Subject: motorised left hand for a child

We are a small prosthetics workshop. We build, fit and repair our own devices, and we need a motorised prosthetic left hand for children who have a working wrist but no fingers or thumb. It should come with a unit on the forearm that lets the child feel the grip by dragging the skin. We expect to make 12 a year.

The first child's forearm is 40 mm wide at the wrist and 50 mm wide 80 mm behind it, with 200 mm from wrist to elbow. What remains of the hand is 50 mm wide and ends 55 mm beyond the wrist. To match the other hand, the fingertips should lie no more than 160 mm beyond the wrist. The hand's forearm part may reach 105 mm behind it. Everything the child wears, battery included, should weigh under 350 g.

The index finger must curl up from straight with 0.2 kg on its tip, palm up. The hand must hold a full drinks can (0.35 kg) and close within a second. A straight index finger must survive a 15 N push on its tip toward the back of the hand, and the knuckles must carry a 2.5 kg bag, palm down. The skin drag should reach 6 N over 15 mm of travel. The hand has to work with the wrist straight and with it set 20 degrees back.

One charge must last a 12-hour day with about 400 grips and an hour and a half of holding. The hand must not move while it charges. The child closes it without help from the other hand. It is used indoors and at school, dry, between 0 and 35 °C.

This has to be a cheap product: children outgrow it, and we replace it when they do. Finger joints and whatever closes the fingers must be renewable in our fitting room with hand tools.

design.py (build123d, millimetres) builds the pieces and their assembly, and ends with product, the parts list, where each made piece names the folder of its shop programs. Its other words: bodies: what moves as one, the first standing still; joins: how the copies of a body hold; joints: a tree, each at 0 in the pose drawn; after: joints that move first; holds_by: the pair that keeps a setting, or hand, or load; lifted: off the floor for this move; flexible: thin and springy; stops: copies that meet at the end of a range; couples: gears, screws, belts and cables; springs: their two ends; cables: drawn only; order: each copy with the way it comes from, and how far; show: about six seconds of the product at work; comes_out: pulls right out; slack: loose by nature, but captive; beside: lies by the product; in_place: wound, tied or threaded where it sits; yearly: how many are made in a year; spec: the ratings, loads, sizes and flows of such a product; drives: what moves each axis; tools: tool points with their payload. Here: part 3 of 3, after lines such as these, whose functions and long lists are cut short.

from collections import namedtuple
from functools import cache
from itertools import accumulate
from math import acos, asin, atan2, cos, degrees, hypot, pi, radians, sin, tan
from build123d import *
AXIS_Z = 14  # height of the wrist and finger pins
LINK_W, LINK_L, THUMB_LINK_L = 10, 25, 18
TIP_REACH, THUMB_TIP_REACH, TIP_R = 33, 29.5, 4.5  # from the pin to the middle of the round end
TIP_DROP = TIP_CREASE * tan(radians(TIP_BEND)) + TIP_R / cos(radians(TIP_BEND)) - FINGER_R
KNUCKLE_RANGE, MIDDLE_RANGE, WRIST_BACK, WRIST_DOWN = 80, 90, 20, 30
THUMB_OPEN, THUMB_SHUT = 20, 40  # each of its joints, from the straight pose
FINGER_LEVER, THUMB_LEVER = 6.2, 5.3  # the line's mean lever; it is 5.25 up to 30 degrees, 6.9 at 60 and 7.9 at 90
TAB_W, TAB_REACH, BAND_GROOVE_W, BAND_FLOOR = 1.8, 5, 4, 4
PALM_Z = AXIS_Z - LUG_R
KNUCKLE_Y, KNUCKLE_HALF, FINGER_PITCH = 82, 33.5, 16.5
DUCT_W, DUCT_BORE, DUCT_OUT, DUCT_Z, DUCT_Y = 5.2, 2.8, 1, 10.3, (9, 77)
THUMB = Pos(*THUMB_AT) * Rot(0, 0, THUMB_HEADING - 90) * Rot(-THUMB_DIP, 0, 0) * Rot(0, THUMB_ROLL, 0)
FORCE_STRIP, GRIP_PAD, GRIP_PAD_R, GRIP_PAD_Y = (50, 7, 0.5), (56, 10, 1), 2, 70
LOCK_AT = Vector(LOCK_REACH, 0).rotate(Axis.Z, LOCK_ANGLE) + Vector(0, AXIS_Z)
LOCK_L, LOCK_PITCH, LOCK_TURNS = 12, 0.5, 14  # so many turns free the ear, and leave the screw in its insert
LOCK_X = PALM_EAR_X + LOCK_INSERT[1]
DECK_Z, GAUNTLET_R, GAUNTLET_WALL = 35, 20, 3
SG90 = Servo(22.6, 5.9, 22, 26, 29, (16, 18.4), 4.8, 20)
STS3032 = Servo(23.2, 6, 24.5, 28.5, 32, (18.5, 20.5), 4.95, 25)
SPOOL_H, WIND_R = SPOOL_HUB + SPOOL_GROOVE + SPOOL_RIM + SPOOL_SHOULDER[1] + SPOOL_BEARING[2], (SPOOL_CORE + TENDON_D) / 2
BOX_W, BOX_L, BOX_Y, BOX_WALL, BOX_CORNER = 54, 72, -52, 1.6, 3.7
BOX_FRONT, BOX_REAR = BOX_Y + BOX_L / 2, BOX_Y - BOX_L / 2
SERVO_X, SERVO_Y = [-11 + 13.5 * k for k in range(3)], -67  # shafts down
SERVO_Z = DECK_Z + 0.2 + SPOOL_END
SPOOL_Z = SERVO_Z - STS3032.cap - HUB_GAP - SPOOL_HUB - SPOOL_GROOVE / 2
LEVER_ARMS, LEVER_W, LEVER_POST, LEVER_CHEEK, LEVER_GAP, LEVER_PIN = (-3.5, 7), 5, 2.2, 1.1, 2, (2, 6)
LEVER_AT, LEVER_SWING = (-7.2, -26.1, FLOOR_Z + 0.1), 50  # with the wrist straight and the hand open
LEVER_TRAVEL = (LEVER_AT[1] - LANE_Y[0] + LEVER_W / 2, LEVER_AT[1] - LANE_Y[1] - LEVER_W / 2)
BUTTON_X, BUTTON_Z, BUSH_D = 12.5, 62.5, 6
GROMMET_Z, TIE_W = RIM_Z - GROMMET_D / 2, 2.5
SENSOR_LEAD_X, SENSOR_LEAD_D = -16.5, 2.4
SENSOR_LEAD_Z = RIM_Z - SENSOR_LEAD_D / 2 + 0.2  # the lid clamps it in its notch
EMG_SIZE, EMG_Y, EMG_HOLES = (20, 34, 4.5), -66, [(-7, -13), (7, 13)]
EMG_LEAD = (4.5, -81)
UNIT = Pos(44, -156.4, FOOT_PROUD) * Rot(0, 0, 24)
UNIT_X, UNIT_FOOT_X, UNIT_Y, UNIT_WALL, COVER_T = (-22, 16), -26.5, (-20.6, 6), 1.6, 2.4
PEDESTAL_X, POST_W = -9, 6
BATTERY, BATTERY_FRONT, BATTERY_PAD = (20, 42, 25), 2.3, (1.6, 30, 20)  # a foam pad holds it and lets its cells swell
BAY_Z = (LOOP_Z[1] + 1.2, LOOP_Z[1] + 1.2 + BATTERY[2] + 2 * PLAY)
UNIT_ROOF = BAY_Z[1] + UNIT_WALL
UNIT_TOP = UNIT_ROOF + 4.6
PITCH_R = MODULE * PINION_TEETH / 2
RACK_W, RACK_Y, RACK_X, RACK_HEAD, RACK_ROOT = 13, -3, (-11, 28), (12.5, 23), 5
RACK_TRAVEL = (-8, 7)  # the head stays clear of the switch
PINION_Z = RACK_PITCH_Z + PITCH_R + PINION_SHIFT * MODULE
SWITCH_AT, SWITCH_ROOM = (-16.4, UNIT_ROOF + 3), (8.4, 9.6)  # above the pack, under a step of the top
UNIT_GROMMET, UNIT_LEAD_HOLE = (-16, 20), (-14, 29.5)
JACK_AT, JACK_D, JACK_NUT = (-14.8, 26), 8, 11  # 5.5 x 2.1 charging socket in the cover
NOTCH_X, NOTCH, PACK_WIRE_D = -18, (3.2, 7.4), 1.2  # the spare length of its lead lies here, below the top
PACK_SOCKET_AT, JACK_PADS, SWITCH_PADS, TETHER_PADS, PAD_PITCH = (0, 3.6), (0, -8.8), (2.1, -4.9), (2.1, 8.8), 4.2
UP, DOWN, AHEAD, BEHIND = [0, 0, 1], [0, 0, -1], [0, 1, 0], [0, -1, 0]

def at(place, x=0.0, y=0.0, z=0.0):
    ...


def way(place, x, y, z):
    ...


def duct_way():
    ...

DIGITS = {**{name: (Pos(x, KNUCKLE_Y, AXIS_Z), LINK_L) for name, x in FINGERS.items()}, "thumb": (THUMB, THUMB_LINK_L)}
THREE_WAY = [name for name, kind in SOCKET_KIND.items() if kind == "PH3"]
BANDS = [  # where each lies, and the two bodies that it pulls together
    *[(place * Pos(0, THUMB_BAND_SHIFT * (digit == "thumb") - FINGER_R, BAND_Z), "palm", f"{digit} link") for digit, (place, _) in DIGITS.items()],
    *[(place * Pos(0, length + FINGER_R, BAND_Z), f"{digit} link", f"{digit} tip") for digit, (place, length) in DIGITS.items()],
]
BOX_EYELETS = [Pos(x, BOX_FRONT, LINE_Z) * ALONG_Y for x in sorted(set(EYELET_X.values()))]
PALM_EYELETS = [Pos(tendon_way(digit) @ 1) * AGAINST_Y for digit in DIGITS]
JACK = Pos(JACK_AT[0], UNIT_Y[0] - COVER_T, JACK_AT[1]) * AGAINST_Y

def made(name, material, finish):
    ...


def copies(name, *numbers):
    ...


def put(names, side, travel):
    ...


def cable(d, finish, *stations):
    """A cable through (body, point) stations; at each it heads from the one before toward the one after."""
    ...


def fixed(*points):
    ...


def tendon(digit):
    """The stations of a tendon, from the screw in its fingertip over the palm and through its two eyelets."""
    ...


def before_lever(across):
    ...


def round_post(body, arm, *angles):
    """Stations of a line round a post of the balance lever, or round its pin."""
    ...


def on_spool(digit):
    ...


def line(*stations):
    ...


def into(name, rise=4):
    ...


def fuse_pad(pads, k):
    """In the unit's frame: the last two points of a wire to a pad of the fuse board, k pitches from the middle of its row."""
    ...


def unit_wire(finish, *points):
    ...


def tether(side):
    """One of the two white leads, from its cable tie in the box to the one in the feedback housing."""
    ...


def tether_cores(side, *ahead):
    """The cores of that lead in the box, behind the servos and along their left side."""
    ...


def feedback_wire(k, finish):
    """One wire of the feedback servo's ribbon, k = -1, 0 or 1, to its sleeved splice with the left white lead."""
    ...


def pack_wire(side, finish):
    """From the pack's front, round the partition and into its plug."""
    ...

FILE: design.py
def switch_wire(side):
    """From a tag of the switch, down in front of the pack, to the fuse board."""
    y, z = UNIT_Y[0] + BATTERY_FRONT / 2, SWITCH_AT[1] + 1.3 * side
    down = [(0.6 - 0.7 * side, y + 1.6, z - 1.2), (0.4 - 0.7 * side, y, BAY_Z[1] - 1), (-0.7 * side, y, 19), (-4, y, 14.3 + 0.7 * side), (PEDESTAL_X - 0.5, y + 0.5, 14.3 + 0.7 * side)]
    return unit_wire("red", (UNIT_X[1] - 13, SWITCH_AT[0], z), *down, (-12.5 - side, -15.5, 15.3), *fuse_pad(SWITCH_PADS, -side / 2))


def jack_wire(k, finish):
    """From a tag of the charging socket to the fuse board: k = -1 from its pin, 0 from its sleeve, 1 from its break contact.
    The first two are long enough to let the cover come off, and their slack lies in the notch."""
    tag, x, front = at(JACK, 2 * k, 0, -13), NOTCH_X + 0.7 + 1.4 * k, UNIT_Y[0]
    slack = [(tag.X - 0.6, -7.8, 28), (x, -9.5, 31), (x, front + 6.9, 32), (x, front + 6.2, UNIT_TOP - 2.5), (x, front + NOTCH[1] / 2, UNIT_TOP - 1), (x, front + 1, UNIT_TOP - 3.5),
             (x, front + 3, 31.6), (-20, -15.6 + 1.4 * k, 28.3), (-20.4, -15.4 + 1.4 * k, 22)]
    return unit_wire(finish, tuple(tag), *(slack if k < 1 else [(-11.6, -8.2, 24), (-10.6, -11, 20)]), *fuse_pad(JACK_PADS, k))


def digit_group(k, digit):
    place = DIGITS[digit][0]
    grip = put([GRIP[digit]], way(place, 0, 1, -1) if digit == "thumb" else DOWN, 15)
    steps = [{"put": [TIP[digit]]}, grip, put([f"Tendon screw-{k}"], way(place, 0, 0, 1), 10), put([FIRST_LINK[digit]], way(place, 0, -1, 0), 20), put([f"Joint pin-{k}"], way(place, 1, 0, 0), 15)]
    return {"group": digit, "steps": steps}


def servo_group(k):
    rings = [f"Spool bearing {name} ring-{k}" for name in ("inner", "outer")]
    steps = [{"put": [f"Tendon servo-{k}", f"Tendon servo shaft-{k}"]}, put([f"Spool-{k}"], DOWN, 10), put(rings, DOWN, 10), put([f"Spool screw-{k}"], DOWN, 15)]
    return {"group": f"servo {k}", "steps": steps}


UNIT_RIGHT, UNIT_FRONT = way(UNIT, 1, 0, 0), way(UNIT, 0, -1, 0)
NUMBERED = list(enumerate(DIGITS, 1))
PLUGS = {f"{name} plug-{k}": f"{name} socket-{k}" for name, count in (("Three-way", len(THREE_WAY)), ("Four-way", 1), ("Battery", 1)) for k in range(1, count + 1)}
LOCKS = {"left lock": -1, "right lock": 1}
UNLOCKED, LOCKED = dict.fromkeys(LOCKS, 360 * LOCK_TURNS), dict.fromkeys(LOCKS, 0)
WALL_EYELETS = [f"Eyelet-{k}" for k, _ in enumerate(BOX_EYELETS, 1)]
ARCH_EYELETS = [f"Eyelet-{k}" for k, _ in enumerate(PALM_EYELETS, len(BOX_EYELETS) + 1)]
TETHER_END = (BOX_REAR + BOX_WALL + 1.5 + TIE_W, UNIT_Y[1] - UNIT_WALL - 1.5 - TIE_W)
SPOOL_OF = {"little": 1, "ring": 1, "middle": 1, "index": 2, "thumb": 3}
FIRST_LINK = {digit: "Thumb link-1" if digit == "thumb" else f"Finger link-{k}" for k, digit in NUMBERED}
TIP = {digit: "Thumb tip-1" if digit == "thumb" else f"Fingertip-{k}" for k, digit in NUMBERED}
GRIP = {digit: "Thumb cap-1" if digit == "thumb" else f"Finger pad-{k}" for k, digit in NUMBERED}
RANGES = {digit: [(-THUMB_OPEN, THUMB_SHUT)] * 2 if digit == "thumb" else [(0, KNUCKLE_RANGE), (0, MIDDLE_RANGE)] for digit in DIGITS}
# A tendon shortens 18.4 to close a finger and 11.1 to close the thumb: 383 and 231 degrees of its spool, in 0.8 s.
# The servos turn without end, so each finds its line's length at power-up by winding in until it feels the load
WINDS = {SPOOL_OF[digit]: [sum(ends) * (THUMB_LEVER if digit == "thumb" else FINGER_LEVER) / WIND_R for ends in zip(*RANGES[digit])] for digit in DIGITS}
SERVO_RATED, SERVO_PEAK, SERVO_SPEED = 0.147, 0.25, 500  # the maker's rated torque, and the limit set in the servo
TENDON_SERVO = "STS3032 serial-bus multi-turn micro servo, 5 V, 0.147 N m rated at 0.4 A, 0.37 N m and 1 A at stall, with load and temperature readout and cut-out"
FEEDBACK_SERVO = "SG90 micro servo, 5 V, 0.16 N m, 0.6 A at stall"
HORN_THREAD = {servo: [{"male": False, "d": 2, "pitch": 0.4, "from": [0, 0, servo.top], "to": [0, 0, servo.top - 5.5]}] for servo in (STS3032, SG90)}
BUSH_THREAD = [{"male": True, "d": BUSH_D, "pitch": 0.75, "from": [0, 0, 0], "to": [0, 0, -6]}]
SERVO_WIRES = ("#d2691e plastic", "#b3402a plastic", "#6b4226 plastic")  # signal, plus, minus
TAPE = {"finish": "#e9e7f2 fabric", "material": "fabric"}
WHITE, GREY, SILVER = "#f1f1ea plastic", "#74797a plastic", "#a6a9b2 plastic"

product = {
    "name": "Motorised printed prosthetic hand with feedback unit",
    "yearly": 12,
    "pieces": {
        **made("Gauntlet", "PLA", WHITE), **made("Palm", "PLA", WHITE),
        **made("Finger link", "ABS", GREY), **made("Thumb link", "ABS", GREY), **made("Fingertip", "ABS", WHITE), **made("Thumb tip", "ABS", WHITE),
        **made("Joint pin", "ABS", WHITE), **made("Knuckle pin", "ABS", WHITE), **made("Wrist pin", "ABS", WHITE), **made("Wrist cap", "ABS", WHITE),
        **made("Box base", "PETG", SILVER), **made("Box lid", "PETG", SILVER), **made("Board tray", "PETG", SILVER), **made("Spool", "resin", WHITE), **made("Balance lever", "resin", WHITE),
        **made("Controller board", "FR4", "#1d6b3c plastic"), **made("Fuse board", "FR4", "#1d6b3c plastic"),
        **made("Arm liner", "foam", "white foam"), **made("Palm liner", "foam", "white foam"), **made("Grip pad", "rubber", "grey rubber"), **made("Finger pad", "rubber", "white rubber"),
        **made("Feedback housing", "PLA", WHITE), **made("Feedback cover", "PLA", "black plastic"),
        **made("Pinion", "resin", WHITE), **made("Rack", "ABS", WHITE), **made("Presser foot", "ABS", WHITE),
        "Tendon servo": {"bought": TENDON_SERVO, "finish": "#2b2433 paint", "material": "aluminium", "grams": 19},
        "Tendon servo shaft": {"bought": TENDON_SERVO, "finish": "steel", "material": "steel", "grams": 1.6, "threads": HORN_THREAD[STS3032]},
        "Feedback servo": {"bought": FEEDBACK_SERVO, "finish": "#1424a8 plastic", "material": "ABS", "grams": 8.7},
        "Feedback servo shaft": {"bought": FEEDBACK_SERVO, "finish": "white plastic", "material": "acetal (POM)", "grams": 0.3, "threads": HORN_THREAD[SG90]},
        "Battery": {"bought": "lithium-polymer pack 2S 102540, 7.4 V 1100 mAh 5 C, 42 x 25 x 20 with its balancing protection board and thermistor", "finish": "#b8bcc4 plastic", "grams": 40},
        "Battery pad": {"bought": "self-adhesive foam tape 20 x 1.6, 30 long", "finish": "black foam", "material": "foam", "grams": 0.1},
        "Charging socket": {"bought": "JACK 5.5x2.1"},
        "Socket nut": {"bought": "panel nut M8 x 1, 11 across flats", "finish": "nickel", "material": "brass", "grams": 0.9,
                       "threads": [{"male": False, "d": JACK_D, "pitch": 1, "from": [0, 0, 0], "to": [0, 0, 2]}]},
        "Battery switch": {"bought": "latching push switch 3 A, M6 x 0.75 bush", "finish": "#b3242a plastic", "grams": 2, "threads": BUSH_THREAD},
        "Button": {"bought": "momentary push button, M6 x 0.75 bush", "finish": "#b3242a plastic", "grams": 2, "threads": BUSH_THREAD},
        "Panel nut": {"bought": "panel nut M6 x 0.75, 8 across flats", "finish": "nickel", "material": "brass", "grams": 0.45,
                      "threads": [{"male": False, "d": BUSH_D, "pitch": 0.75, "from": [0, 0, 0], "to": [0, 0, 2]}]},
        "Muscle sensor": {"bought": "dry-electrode EMG sensor module, 5 V 4 mA", "finish": "black plastic", "grams": 6,
                          "threads": [{"male": False, "d": 2, "pitch": 0.4, "from": [x, y, 0], "to": [x, y, -4.2]} for x, y in EMG_HOLES]},
        "Force strip": {"bought": "force-sensing resistor strip 50 x 7, self-adhesive", "finish": "#40463c plastic", "material": "PET", "grams": 0.3},
        **{f"{name} {part}": {"bought": f"JST {kind} {sold}", "finish": "#f4efdc plastic", "material": "PA6", "grams": 0.15}
           for name, kind in (("Three-way", "PH 3-way"), ("Four-way", "ZH 4-way"), ("Battery", "XH 2-way")) for part, sold in (("socket", "header"), ("plug", "crimp housing"))},
        **{f"Spool bearing {name} ring": {"bought": "MR106 ball bearing 6 x 10 x 2.5", "finish": "steel", "material": "steel", "grams": grams} for name, grams in (("inner", 0.2), ("outer", 0.35))},
        "Thumb cap": {"bought": "rubber fingertip grip, smallest size, cut to length", "finish": "#d9d6cc rubber", "material": "rubber", "grams": 0.4},
        "Eyelet": {"bought": "ceramic thread-guide eyelet, 1.6 bore", "finish": "white ceramic", "material": "ceramic", "grams": 0.06},
        "Cable tie": {"bought": "cable tie 2.5 mm", "finish": "white plastic", "material": "PA6", "flexible": True, "grams": 0.08},
        "Grommet": {"bought": "strain-relief grommet for an 8 mm hole", "finish": "white rubber", "material": "rubber", "grams": 0.15},
        "Return band": {"bought": "orthodontic rubber band 3/16 inch, heavy", "finish": "#8d8b82 rubber", "material": "rubber NR", "grams": 0.02},
        "Arm strap": {"bought": "low-profile hook-and-loop tape 15 x 0.9", **TAPE, "grams": 1.5},
        "Inner palm strap": {"bought": "low-profile hook-and-loop tape 14 x 0.9", **TAPE, "grams": 2},
        "Outer palm strap": {"bought": "low-profile hook-and-loop tape 14 x 0.9", **TAPE, "grams": 2},
        "Unit strap": {"bought": "elastic hook-and-loop strap 15 x 2.5", "finish": "black fabric", "material": "fabric", "grams": 3},
        "Sole pad": {"bought": "self-adhesive silicone pad 20 x 22 x 1", "finish": "white rubber", "material": "silicone", "grams": 0.5},
        "Skin pad": {"bought": "self-adhesive silicone gel pad 12 x 20 x 1", "finish": "white rubber", "material": "silicone", "grams": 0.25},
        "Dowel": {"bought": "ISO2338 3x6"}, "Lever pin": {"bought": "ISO2338 2x6"},
        "Lid screw": {"bought": "TAPPING 2.9x9.5"},
        **{name: {"bought": "TAPPING 2.2x8"} for name in ("Deck screw", "Servo screw", "Post screw")},
        **{name: {"bought": "TAPPING 2.2x6.5"} for name in ("Board screw", "Tray screw", "Tendon screw", "Cap screw", "Cover screw")},
        **{name: {"bought": "ISO7045 M2x5"} for name in ("Horn screw", "Sensor screw")},
        "Spool screw": {"bought": "ISO7045 M2x8"}, "Lock screw": {"bought": "ISO7380 M3x12"}, "Lock insert": {"bought": "INSERT M3x5"},
    },
    # The feedback unit is strapped on below the elbow, and only its leads join it to the box; it is counted with the forearm
    "bodies": {
        "forearm": ["Gauntlet-1"],
        "palm": ["Palm-1", "Palm liner-1", "Inner palm strap-1", "Outer palm strap-1", "Force strip-1", "Grip pad-1", "Joint pin-6",
                 *ARCH_EYELETS, *copies("Lock insert", 1, 2), *copies("Knuckle pin", 1, 2), *copies("Return band", 1, 2, 3, 4, 5)],
        **{name: [f"Lock screw-{k}"] for k, name in enumerate(LOCKS, 1)},
        **{f"{digit} link": [FIRST_LINK[digit], f"Return band-{k + 5}"] for k, digit in NUMBERED},
        **{f"{digit} tip": [TIP[digit], GRIP[digit], f"Tendon screw-{k}", f"Joint pin-{k}"] for k, digit in NUMBERED},
        **{f"spool {k}": [f"Spool-{k}", f"Tendon servo shaft-{k}", f"Spool screw-{k}", f"Spool bearing inner ring-{k}"] for k in WINDS},
        "lever pin": ["Lever pin-1"],
        "balance": ["Balance lever-1"],
        "pinion": ["Pinion-1", "Feedback servo shaft-1", "Horn screw-1"],
        "rack": ["Rack-1", "Presser foot-1", "Skin pad-1"],
    },
    "joins": [
        *[[f"Joint pin-{k}", TIP[digit], "snap"] for k, digit in NUMBERED],
        *[[pin, "Palm-1", "snap"] for pin in ("Joint pin-6", *copies("Knuckle pin", 1, 2))],
        *[[header, "Controller board-1", "solder"] for header in PLUGS.values()],
        ["Battery socket-2", "Fuse board-1", "solder"],
        # A plug holds by its friction lock and is pulled by hand
        *[[plug, header, "press"] for plug, header in PLUGS.items()],
        ["Battery plug-2", "Battery socket-2", "press"],
        # The straps pass through slots and close on themselves by hook and loop
        *[[f"Arm strap-{k}", "Gauntlet-1", "tie"] for k in (1, 2)],
        ["Inner palm strap-1", "Palm-1", "tie"], ["Outer palm strap-1", "Palm-1", "tie"], ["Unit strap-1", "Feedback housing-1", "tie"],
        ["Arm liner-1", "Gauntlet-1", "glue"], ["Palm liner-1", "Palm-1", "glue"],
        ["Force strip-1", "Palm-1", "glue"], ["Grip pad-1", "Force strip-1", "glue"],
        *[[GRIP[digit], TIP[digit], "glue"] for digit in DIGITS],
        *[[f"Lock insert-{k}", "Palm-1", "press"] for k in (1, 2)],
        *[[f"Spool bearing inner ring-{k}", f"Spool-{k}", "glue"] for k in WINDS],
        *[[name, "Box base-1", "glue"] for name in WALL_EYELETS], *[[name, "Palm-1", "glue"] for name in ARCH_EYELETS],
        ["Sole pad-1", "Feedback housing-1", "glue"], ["Battery pad-1", "Battery-1", "glue"],
        ["Presser foot-1", "Rack-1", "glue"], ["Skin pad-1", "Presser foot-1", "glue"],
    ],
    "joints": [
        # The wrist is worn locked, straight or 20 degrees back, so the wearer holds nothing of the grip and the tendons keep their length.
        # With the battery switched off and both screws backed out, it swings through its whole range for fitting
        {"name": "wrist", "type": "hinge", "on": "forearm", "moves": "palm", "lifted": True, "at": [0, 0, AXIS_Z], "axis": [-1, 0, 0], "range": [-WRIST_BACK, WRIST_DOWN],
         "after": UNLOCKED, "holds_by": ["Lock screw-2", "Gauntlet-1"]},
        *[{"name": name, "type": "screw", "on": "palm", "moves": name, "at": [side * LOCK_X, LOCK_AT.X, LOCK_AT.Y], "axis": [side, 0, 0], "pitch": LOCK_PITCH, "range": [0, 360 * (LOCK_L + 1) / LOCK_PITCH], "comes_out": True}
          for name, side in LOCKS.items()],
        *[{"name": f"{digit} knuckle", "type": "hinge", "on": "palm", "moves": f"{digit} link", "at": at(place), "axis": way(place, -1, 0, 0), "range": RANGES[digit][0]} for digit, (place, _) in DIGITS.items()],
        *[{"name": f"{digit} middle joint", "type": "hinge", "on": f"{digit} link", "moves": f"{digit} tip", "at": at(place, 0, length), "axis": way(place, -1, 0, 0), "range": RANGES[digit][1]} for digit, (place, length) in DIGITS.items()],
        *[{"name": f"spool {k}", "type": "hinge", "on": "forearm", "moves": f"spool {k}", "at": [SERVO_X[k - 1], SERVO_Y, SPOOL_Z], "axis": DOWN, "lifted": True, "range": wind} for k, wind in WINDS.items()],
        {"name": "lever pin", "type": "slide", "on": "forearm", "moves": "lever pin", "at": LEVER_AT, "axis": BEHIND, "range": LEVER_TRAVEL},
        {"name": "balance", "type": "hinge", "on": "lever pin", "moves": "balance", "at": LEVER_AT, "axis": UP, "range": [-LEVER_SWING, LEVER_SWING], "slack": True, "holds_by": "load"},
        {"name": "pinion", "type": "hinge", "on": "forearm", "moves": "pinion", "at": at(UNIT, 0, 0, PINION_Z), "axis": UNIT_FRONT, "range": [degrees(mm / PITCH_R) for mm in RACK_TRAVEL]},
        {"name": "rack", "type": "slide", "on": "forearm", "moves": "rack", "at": at(UNIT, 0, RACK_Y, UNIT_ROOF + 2), "axis": UNIT_RIGHT, "range": RACK_TRAVEL},
    ],
    "stops": [
        *[{"joint": "wrist", "at": angle, "between": ["Palm-1", "Gauntlet-1"]} for angle in (-WRIST_BACK, WRIST_DOWN)],
        *[{"joint": f"{digit} knuckle", "at": RANGES[digit][0][0], "between": [FIRST_LINK[digit], "Palm-1"]} for k, digit in NUMBERED],
        *[{"joint": f"{digit} middle joint", "at": RANGES[digit][1][0], "between": [TIP[digit], FIRST_LINK[digit]]} for k, digit in NUMBERED],
        {"joint": "thumb knuckle", "at": THUMB_SHUT, "between": ["Thumb link-1", "Palm-1"]},
        {"joint": "thumb middle joint", "at": THUMB_SHUT, "between": ["Thumb tip-1", "Thumb link-1"]},
        *[{"joint": "lever pin", "at": end, "between": ["Balance lever-1", "Box base-1"]} for end in LEVER_TRAVEL],
        *[{"joint": "rack", "at": end, "between": ["Rack-1", "Feedback cover-1"]} for end in RACK_TRAVEL],
    ],
    # One tendon closes both joints of a digit, which share its stroke as the object allows; the ratios are those of an even curl
    # The balance lever then needs 0 to 25.2 of its lane, and has 6 to spare at each end
    "couples": [
        *[{"follows": f"{digit} {joint}", "drive": f"spool {SPOOL_OF[digit]}", "ratio": shut / WINDS[SPOOL_OF[digit]][1], "cable": True}
          for digit in ("index", "thumb") for joint, (_, shut) in zip(("knuckle", "middle joint"), RANGES[digit])],
        {"follows": "lever pin", "drive": "spool 1", "ratio": radians(WIND_R), "cable": True},
        *[{"follows": f"{digit} {joint}", "drive": "lever pin", "ratio": shut / radians(WINDS[1][1]) / WIND_R, "cable": True}
          for digit in ("little", "ring", "middle") for joint, (_, shut) in zip(("knuckle", "middle joint"), RANGES[digit])],
        {"follows": "rack", "drive": "pinion", "ratio": radians(PITCH_R), "between": ["Rack-1", "Pinion-1"]},
    ],
    "springs": [{"copy": f"Return band-{k}", "from": [rear, at(place, 0, -TAB_REACH)], "to": [front, at(place, 0, TAB_REACH)]} for k, (place, rear, front) in enumerate(BANDS, 1)],
    "drives": [
        *[{"joint": f"spool {k}", "by": [f"Tendon servo-{k}", f"Tendon servo shaft-{k}"], "rated": SERVO_RATED, "peak": SERVO_PEAK, "speed": SERVO_SPEED} for k in WINDS],
        {"joint": "pinion", "by": ["Feedback servo-1", "Feedback servo shaft-1"], "rated": 0.1, "peak": 0.16, "speed": SERVO_SPEED},
    ],
    # At its rated torque a spool pulls 53 N. Of the index's, 35 N arrive through the eyelets and the palm, and 31 with the wrist set back.
    # Less the pin's friction, that is 158 or 141 N mm at the straight knuckle, against 123 for the payload and the band.
    "tools": [{"on": "Fingertip-4", "at": at(DIGITS["index"][0], 0, LINK_L + TIP_REACH, -TIP_DROP), "payload_kg": 0.2}],
    # Rails: 7.4 V, 5 A from the pack, through its plug, the 3 A fuse, the battery switch (it cuts every drive) and the right white lead to J1.
    #        5 V, 5 A from the converter U1, for the servos (2.6 A with all four at their limits, 3.6 A stalled). The controller turns it off while the hand lies open.
    #        5 V, 0.15 A from the regulator U3, for the controller U2 and the sensors.
    # Tendon servos 1 to 3: J2 to J4, by their own leads, on one serial bus. Each has its own driver and encoder, reports its load and temperature, and cuts out when hot;
    # once a digit has met the object the controller backs off to a third of the current, and the friction of gears and line keeps the grip.
    # Feedback servo: J5, by the left white lead, with its own driver and potentiometer. It follows the servos' load in a pinch, and the force strip in a grasp.
    # A day of 12 hours takes 6.6 of the pack's 8.1 Wh: controller and sensors 0.8, servos awake for 3 hours 1.2, 400 grips 0.8, 1.5 hours of holding 3.3, feedback 0.5.
    # The pack stays plugged in. Its 8.4 V medical-grade charger goes into the socket, behind the fuse, and the socket's break contact then parts the hand from the pack's minus.
    # Muscle sensor: J6. Force strip: J7, by the palm's screened lead. Grip-pattern and release buttons: J8, two cores each.
    # J2 to J7 share one pin-out: ground, 5 V, signal.
    "cables": [
        line(*tendon("little"), before_lever(LEVER_ARMS[0] - 1.3), *round_post("balance", LEVER_ARMS[0], 180, 270, 0), before_lever(LEVER_ARMS[0] + 1.3), *tendon("ring")[::-1]),
        line(*tendon("middle"), before_lever(LEVER_ARMS[1] - 1.3), *round_post("balance", LEVER_ARMS[1], 180, 270, 0, 90)),
        line(*round_post("lever pin", 0, 0, 90, 180, 270), *on_spool("middle")),
        *[line(*tendon(digit), *on_spool(digit)) for digit in ("index", "thumb")],
        *[cable(1.6, "black plastic", *fixed(*[(x, SERVO_Y - STS3032.nose + STS3032.length + y, SERVO_Z - z) for y, z in ((0, 3), (4, 3.5))], *into(f"J{k}"))) for k, x in enumerate(SERVO_X, 2)],
        cable(0.6, "#40463c plastic", *[("palm", (x, GRIP_PAD_Y, z)) for x, z in ((-FORCE_STRIP[0] / 2, PALM_Z - 0.25), (-28.5, PALM_Z - 0.25), (-32.5, PALM_Z - 0.6), (-34.2, PALM_Z + 0.2), (-34.2, DUCT_Z))]),
        cable(SENSOR_LEAD_D, "#ece7d2 plastic", *[("palm", p) for p in ((-34.2, GRIP_PAD_Y, DUCT_Z), *duct_way()[-2:0:-1], duct_way()[0] + Vector(-0.2, 3, 0), duct_way()[0], (-34, 6.8, 10.6), (-36.8, 4.6, 14), (-36.3, 5.5, 22), (-33.5, 8.5, 33), (-24.5, 9.5, 44), (-18.5, 3, 51))],
              *fixed((SENSOR_LEAD_X, BOX_FRONT + 3, SENSOR_LEAD_Z), (SENSOR_LEAD_X, BOX_FRONT - 3, SENSOR_LEAD_Z - 0.3), (-15.5, -25, 52), (-10, -30.5, 55), (2, -32, 60), (12, -35, 63), *into("J7", 5))),
        cable(1.6, "black plastic", *fixed((*EMG_LEAD, DECK_Z), (6, -81, 39), (14, -80, 44), (20.5, -79.3, 47), (23.7, -76, 49), (23.7, -63, 55), (23.7, -52, 57.5), (23, -42, 61), *into("J6"))),
        cable(1.4, "black plastic", *fixed((-BUTTON_X, BOX_REAR + 13, BUTTON_Z), (-16, -74.3, 63.5), (-19, -71, 64.5), (-19, -49, 66), (-6, -31, 66), *into("J8"))),
        cable(1.4, "black plastic", *fixed((BUTTON_X, BOX_REAR + 13, BUTTON_Z), (16, -74.3, 63), (21.5, -74.4, 63.5), (23.7, -71.5, 64), (23.7, -67, 64.4), (23.7, -49, 66), (14, -31, 66), *into("J8"))),
        *[cable(3, "#ece7d2 plastic", *fixed(*tether(side))) for side in (-1, 1)],
        tether_cores(-1, (-20, -45, 60), *into("J5")),
        tether_cores(1, (-21, -44, 63), (-14, -31, 63), *into("J1")),
        # In the feedback housing: the servo's three wires; and to the fuse board, those of the pack, the switch, the charging socket and the right white lead
        *[feedback_wire(k, finish) for k, finish in enumerate(SERVO_WIRES, -1)],
        pack_wire(-1, "red"), pack_wire(1, "black"), switch_wire(-1), switch_wire(1),
        *[jack_wire(k, finish) for k, finish in enumerate(("red", "black", "black"), -1)],
        *[unit_wire(finish, (UNIT_GROMMET[0] + 1.5 + 0.6 * side, TETHER_END[1], UNIT_GROMMET[1]), (UNIT_GROMMET[0] + 1.8 + 1.2 * side, -1.3, 17.5), *fuse_pad(TETHER_PADS, side / 2))
          for side, finish in ((-1, "black"), (1, "red"))],
    ],
    "order": [
        {"put": ["Gauntlet-1"]},
        put(copies("Dowel", 1, 2), UP, 10),
        {"group": "base", "steps": [{"put": ["Box base-1"]}, put(WALL_EYELETS, AHEAD, 10), put(["Muscle sensor-1"], DOWN, 10), put(copies("Sensor screw", 1, 2), UP, 25)]},
        put(["@base"], UP, 20),
        put(copies("Deck screw", 1, 2, 3, 4), UP, 25),
        put(["Arm liner-1"], DOWN, 30),
        # Each spool has its line knotted in and led through the bed before it goes in; the spool screws get threadlocker in the metal shafts
        *[step for k in WINDS for step in (servo_group(k), put([f"@servo {k}"], UP, 40))],
        put(copies("Servo screw", 1, 2, 3, 4, 5, 6), UP, 30),
        # The lever goes in with its lines on, and its pin through the loop of the spool's line; all lines are led out through the eyelets before the tray covers them
        put(["Balance lever-1"], UP, 25), put(["Lever pin-1"], UP, 25),
        put(["Board tray-1"], UP, 25), put(copies("Tray screw", 1, 2), UP, 20),
        {"group": "controller", "steps": [{"put": ["Controller board-1"]}, put(list(PLUGS.values()), UP, 10)]},
        put(["@controller"], UP, 20),
        put(copies("Board screw", 1, 2, 3), UP, 20),
        {"group": "hand", "steps": [
            {"put": ["Palm-1"]},
            put(["Lock insert-1"], [-1, 0, 0], 10), put(["Lock insert-2"], [1, 0, 0], 10), put(ARCH_EYELETS, BEHIND, 10),
            put(["Palm liner-1"], DOWN, 30), put(["Force strip-1"], DOWN, 10), put(["Grip pad-1"], DOWN, 10),
            *[step for k, digit in NUMBERED for step in (digit_group(k, digit), put([f"@{digit}"], way(DIGITS[digit][0], 0, 1, 0), 20))],
            put(["Knuckle pin-1"], [-1, 0, 0], 40), put(["Knuckle pin-2"], [1, 0, 0], 40), put(["Joint pin-6"], way(THUMB, 1, 0, 0), 15),
            # The bands are stretched and hooked over their tabs
            {"put": copies("Return band", *range(1, 11)), "in_place": "wound"},
        ]},
        put(["@hand"], AHEAD, 25),
        put(["Wrist pin-1"], [1, 0, 0], 15), put(["Wrist pin-2"], [-1, 0, 0], 15),
        put(["Wrist cap-1"], [-1, 0, 0], 10), put(["Wrist cap-2"], [1, 0, 0], 10),
        put(["Cap screw-1"], [-1, 0, 0], 10), put(["Cap screw-2"], [1, 0, 0], 10),
        # With the wrist locked, each tendon is threaded to its fingertip, drawn taut and clamped under its screw
        put(["Lock screw-1"], [-1, 0, 0], 15), put(["Lock screw-2"], [1, 0, 0], 15),
        put(list(PLUGS), UP, 25),
        put(["Grommet-1"], UP, 15), {"put": ["Cable tie-1"], "in_place": "tied"},
        {"group": "lid", "steps": [{"put": ["Box lid-1"]}, put(copies("Button", 1, 2), BEHIND, 20), put(copies("Panel nut", 1, 2), AHEAD, 15)]},
        put(["@lid"], UP, 25),
        put(copies("Lid screw", 1, 2, 3, 4), UP, 30),
        {"group": "feedback unit", "steps": [
            {"put": ["Feedback housing-1"]},
            put(["Grommet-2"], -UNIT_FRONT, 25), {"put": ["Cable tie-2"], "in_place": "tied"},
            put(["Battery switch-1"], UNIT_RIGHT, 20), {"put": ["Panel nut-3"], "path": [UNIT_RIGHT * -12, UNIT_FRONT * 15]},
            {"group": "fuse board", "steps": [{"put": ["Fuse board-1"]}, put(["Battery socket-2"], UP, 10), put(["Battery plug-2"], UP, 10)]},
            put(["@fuse board"], UNIT_FRONT, 30),
            {"group": "pack", "steps": [{"put": ["Battery-1"]}, put(["Battery pad-1"], -UNIT_RIGHT, 10)]},
            put(["@pack"], UNIT_FRONT, 50),
            # The rack goes in with PTFE grease on its dovetail
            {"group": "rack", "steps": [{"put": ["Rack-1"]}, put(["Presser foot-1"], DOWN, 10), put(["Skin pad-1"], DOWN, 10)]},
            put(["@rack"], UNIT_RIGHT, 45),
            {"group": "cover", "steps": [{"put": ["Feedback cover-1"]}, put(["Charging socket-1"], UNIT_FRONT, 20), put(["Socket nut-1"], -UNIT_FRONT, 15)]},
            put(["@cover"], UNIT_FRONT, 15), put(copies("Cover screw", 1, 2), UNIT_FRONT, 20),
            put(["Feedback servo-1", "Feedback servo shaft-1"], UP, 20), put(copies("Post screw", 1, 2), UNIT_FRONT, 45),
            {"put": ["Pinion-1"], "path": [UNIT_FRONT * 4, [0, 0, 20]]}, put(["Horn screw-1"], UNIT_FRONT, 30),
            put(["Sole pad-1"], DOWN, 10),
        ]},
        put(["@feedback unit"], UP, 40),
        {"put": [*copies("Arm strap", 1, 2), "Unit strap-1"], "in_place": "threaded"},
        {"put": ["Inner palm strap-1"], "in_place": "threaded"},
        {"put": ["Outer palm strap-1"], "in_place": "threaded"},
    ],
    "show": [
        {"move": UNLOCKED, "seconds": 0.5},
        {"move": {"wrist": -WRIST_BACK, "spool 3": -75}, "seconds": 0.5},
        {"move": LOCKED, "seconds": 0.5},
        {"move": {"spool 1": 380}, "seconds": 0.9},
        {"move": {"spool 2": 376}, "seconds": 0.8},
        {"move": {"spool 3": 96, "pinion": -74}, "seconds": 0.8},
        {"move": {"spool 3": 0, "pinion": 60}, "seconds": 0.5},
        {"move": {"spool 1": 0, "spool 2": 0, "pinion": 0}, "seconds": 0.9},
        {"move": UNLOCKED, "seconds": 0.4},
        {"move": {"wrist": 0}, "seconds": 0.4},
        {"move": LOCKED, "seconds": 0.4},
    ],
    "beside": ["Feedback housing-1"],
    # The loads are the whole grip on the wrist, a push on a fingertip, and a bag of 2.5 kg hung on the knuckles
    # The strap presses the feedback foot on the skin with about 6 N, and its gel drags the skin with as much; in the greased guide that takes 0.07 N m at the pinion
    "spec": {"grams": 280, "volts": 7.4, "work": [{"drive": "pinion", "by": "motor", "out": "rack", "travel": RACK_TRAVEL[1] - RACK_TRAVEL[0], "newtons": 6, "rated": 100}], "loads": [
        {"joint": "wrist", "newton_metres": 6.5},
        {"on": "Fingertip-4", "newtons": 15, "way": UP, "at": at(DIGITS["index"][0], 0, LINK_L + TIP_REACH, -TIP_DROP)},
        {"on": "Palm-1", "newtons": 25, "way": DOWN, "at": [0, KNUCKLE_Y, AXIS_Z]},
    ]},
}
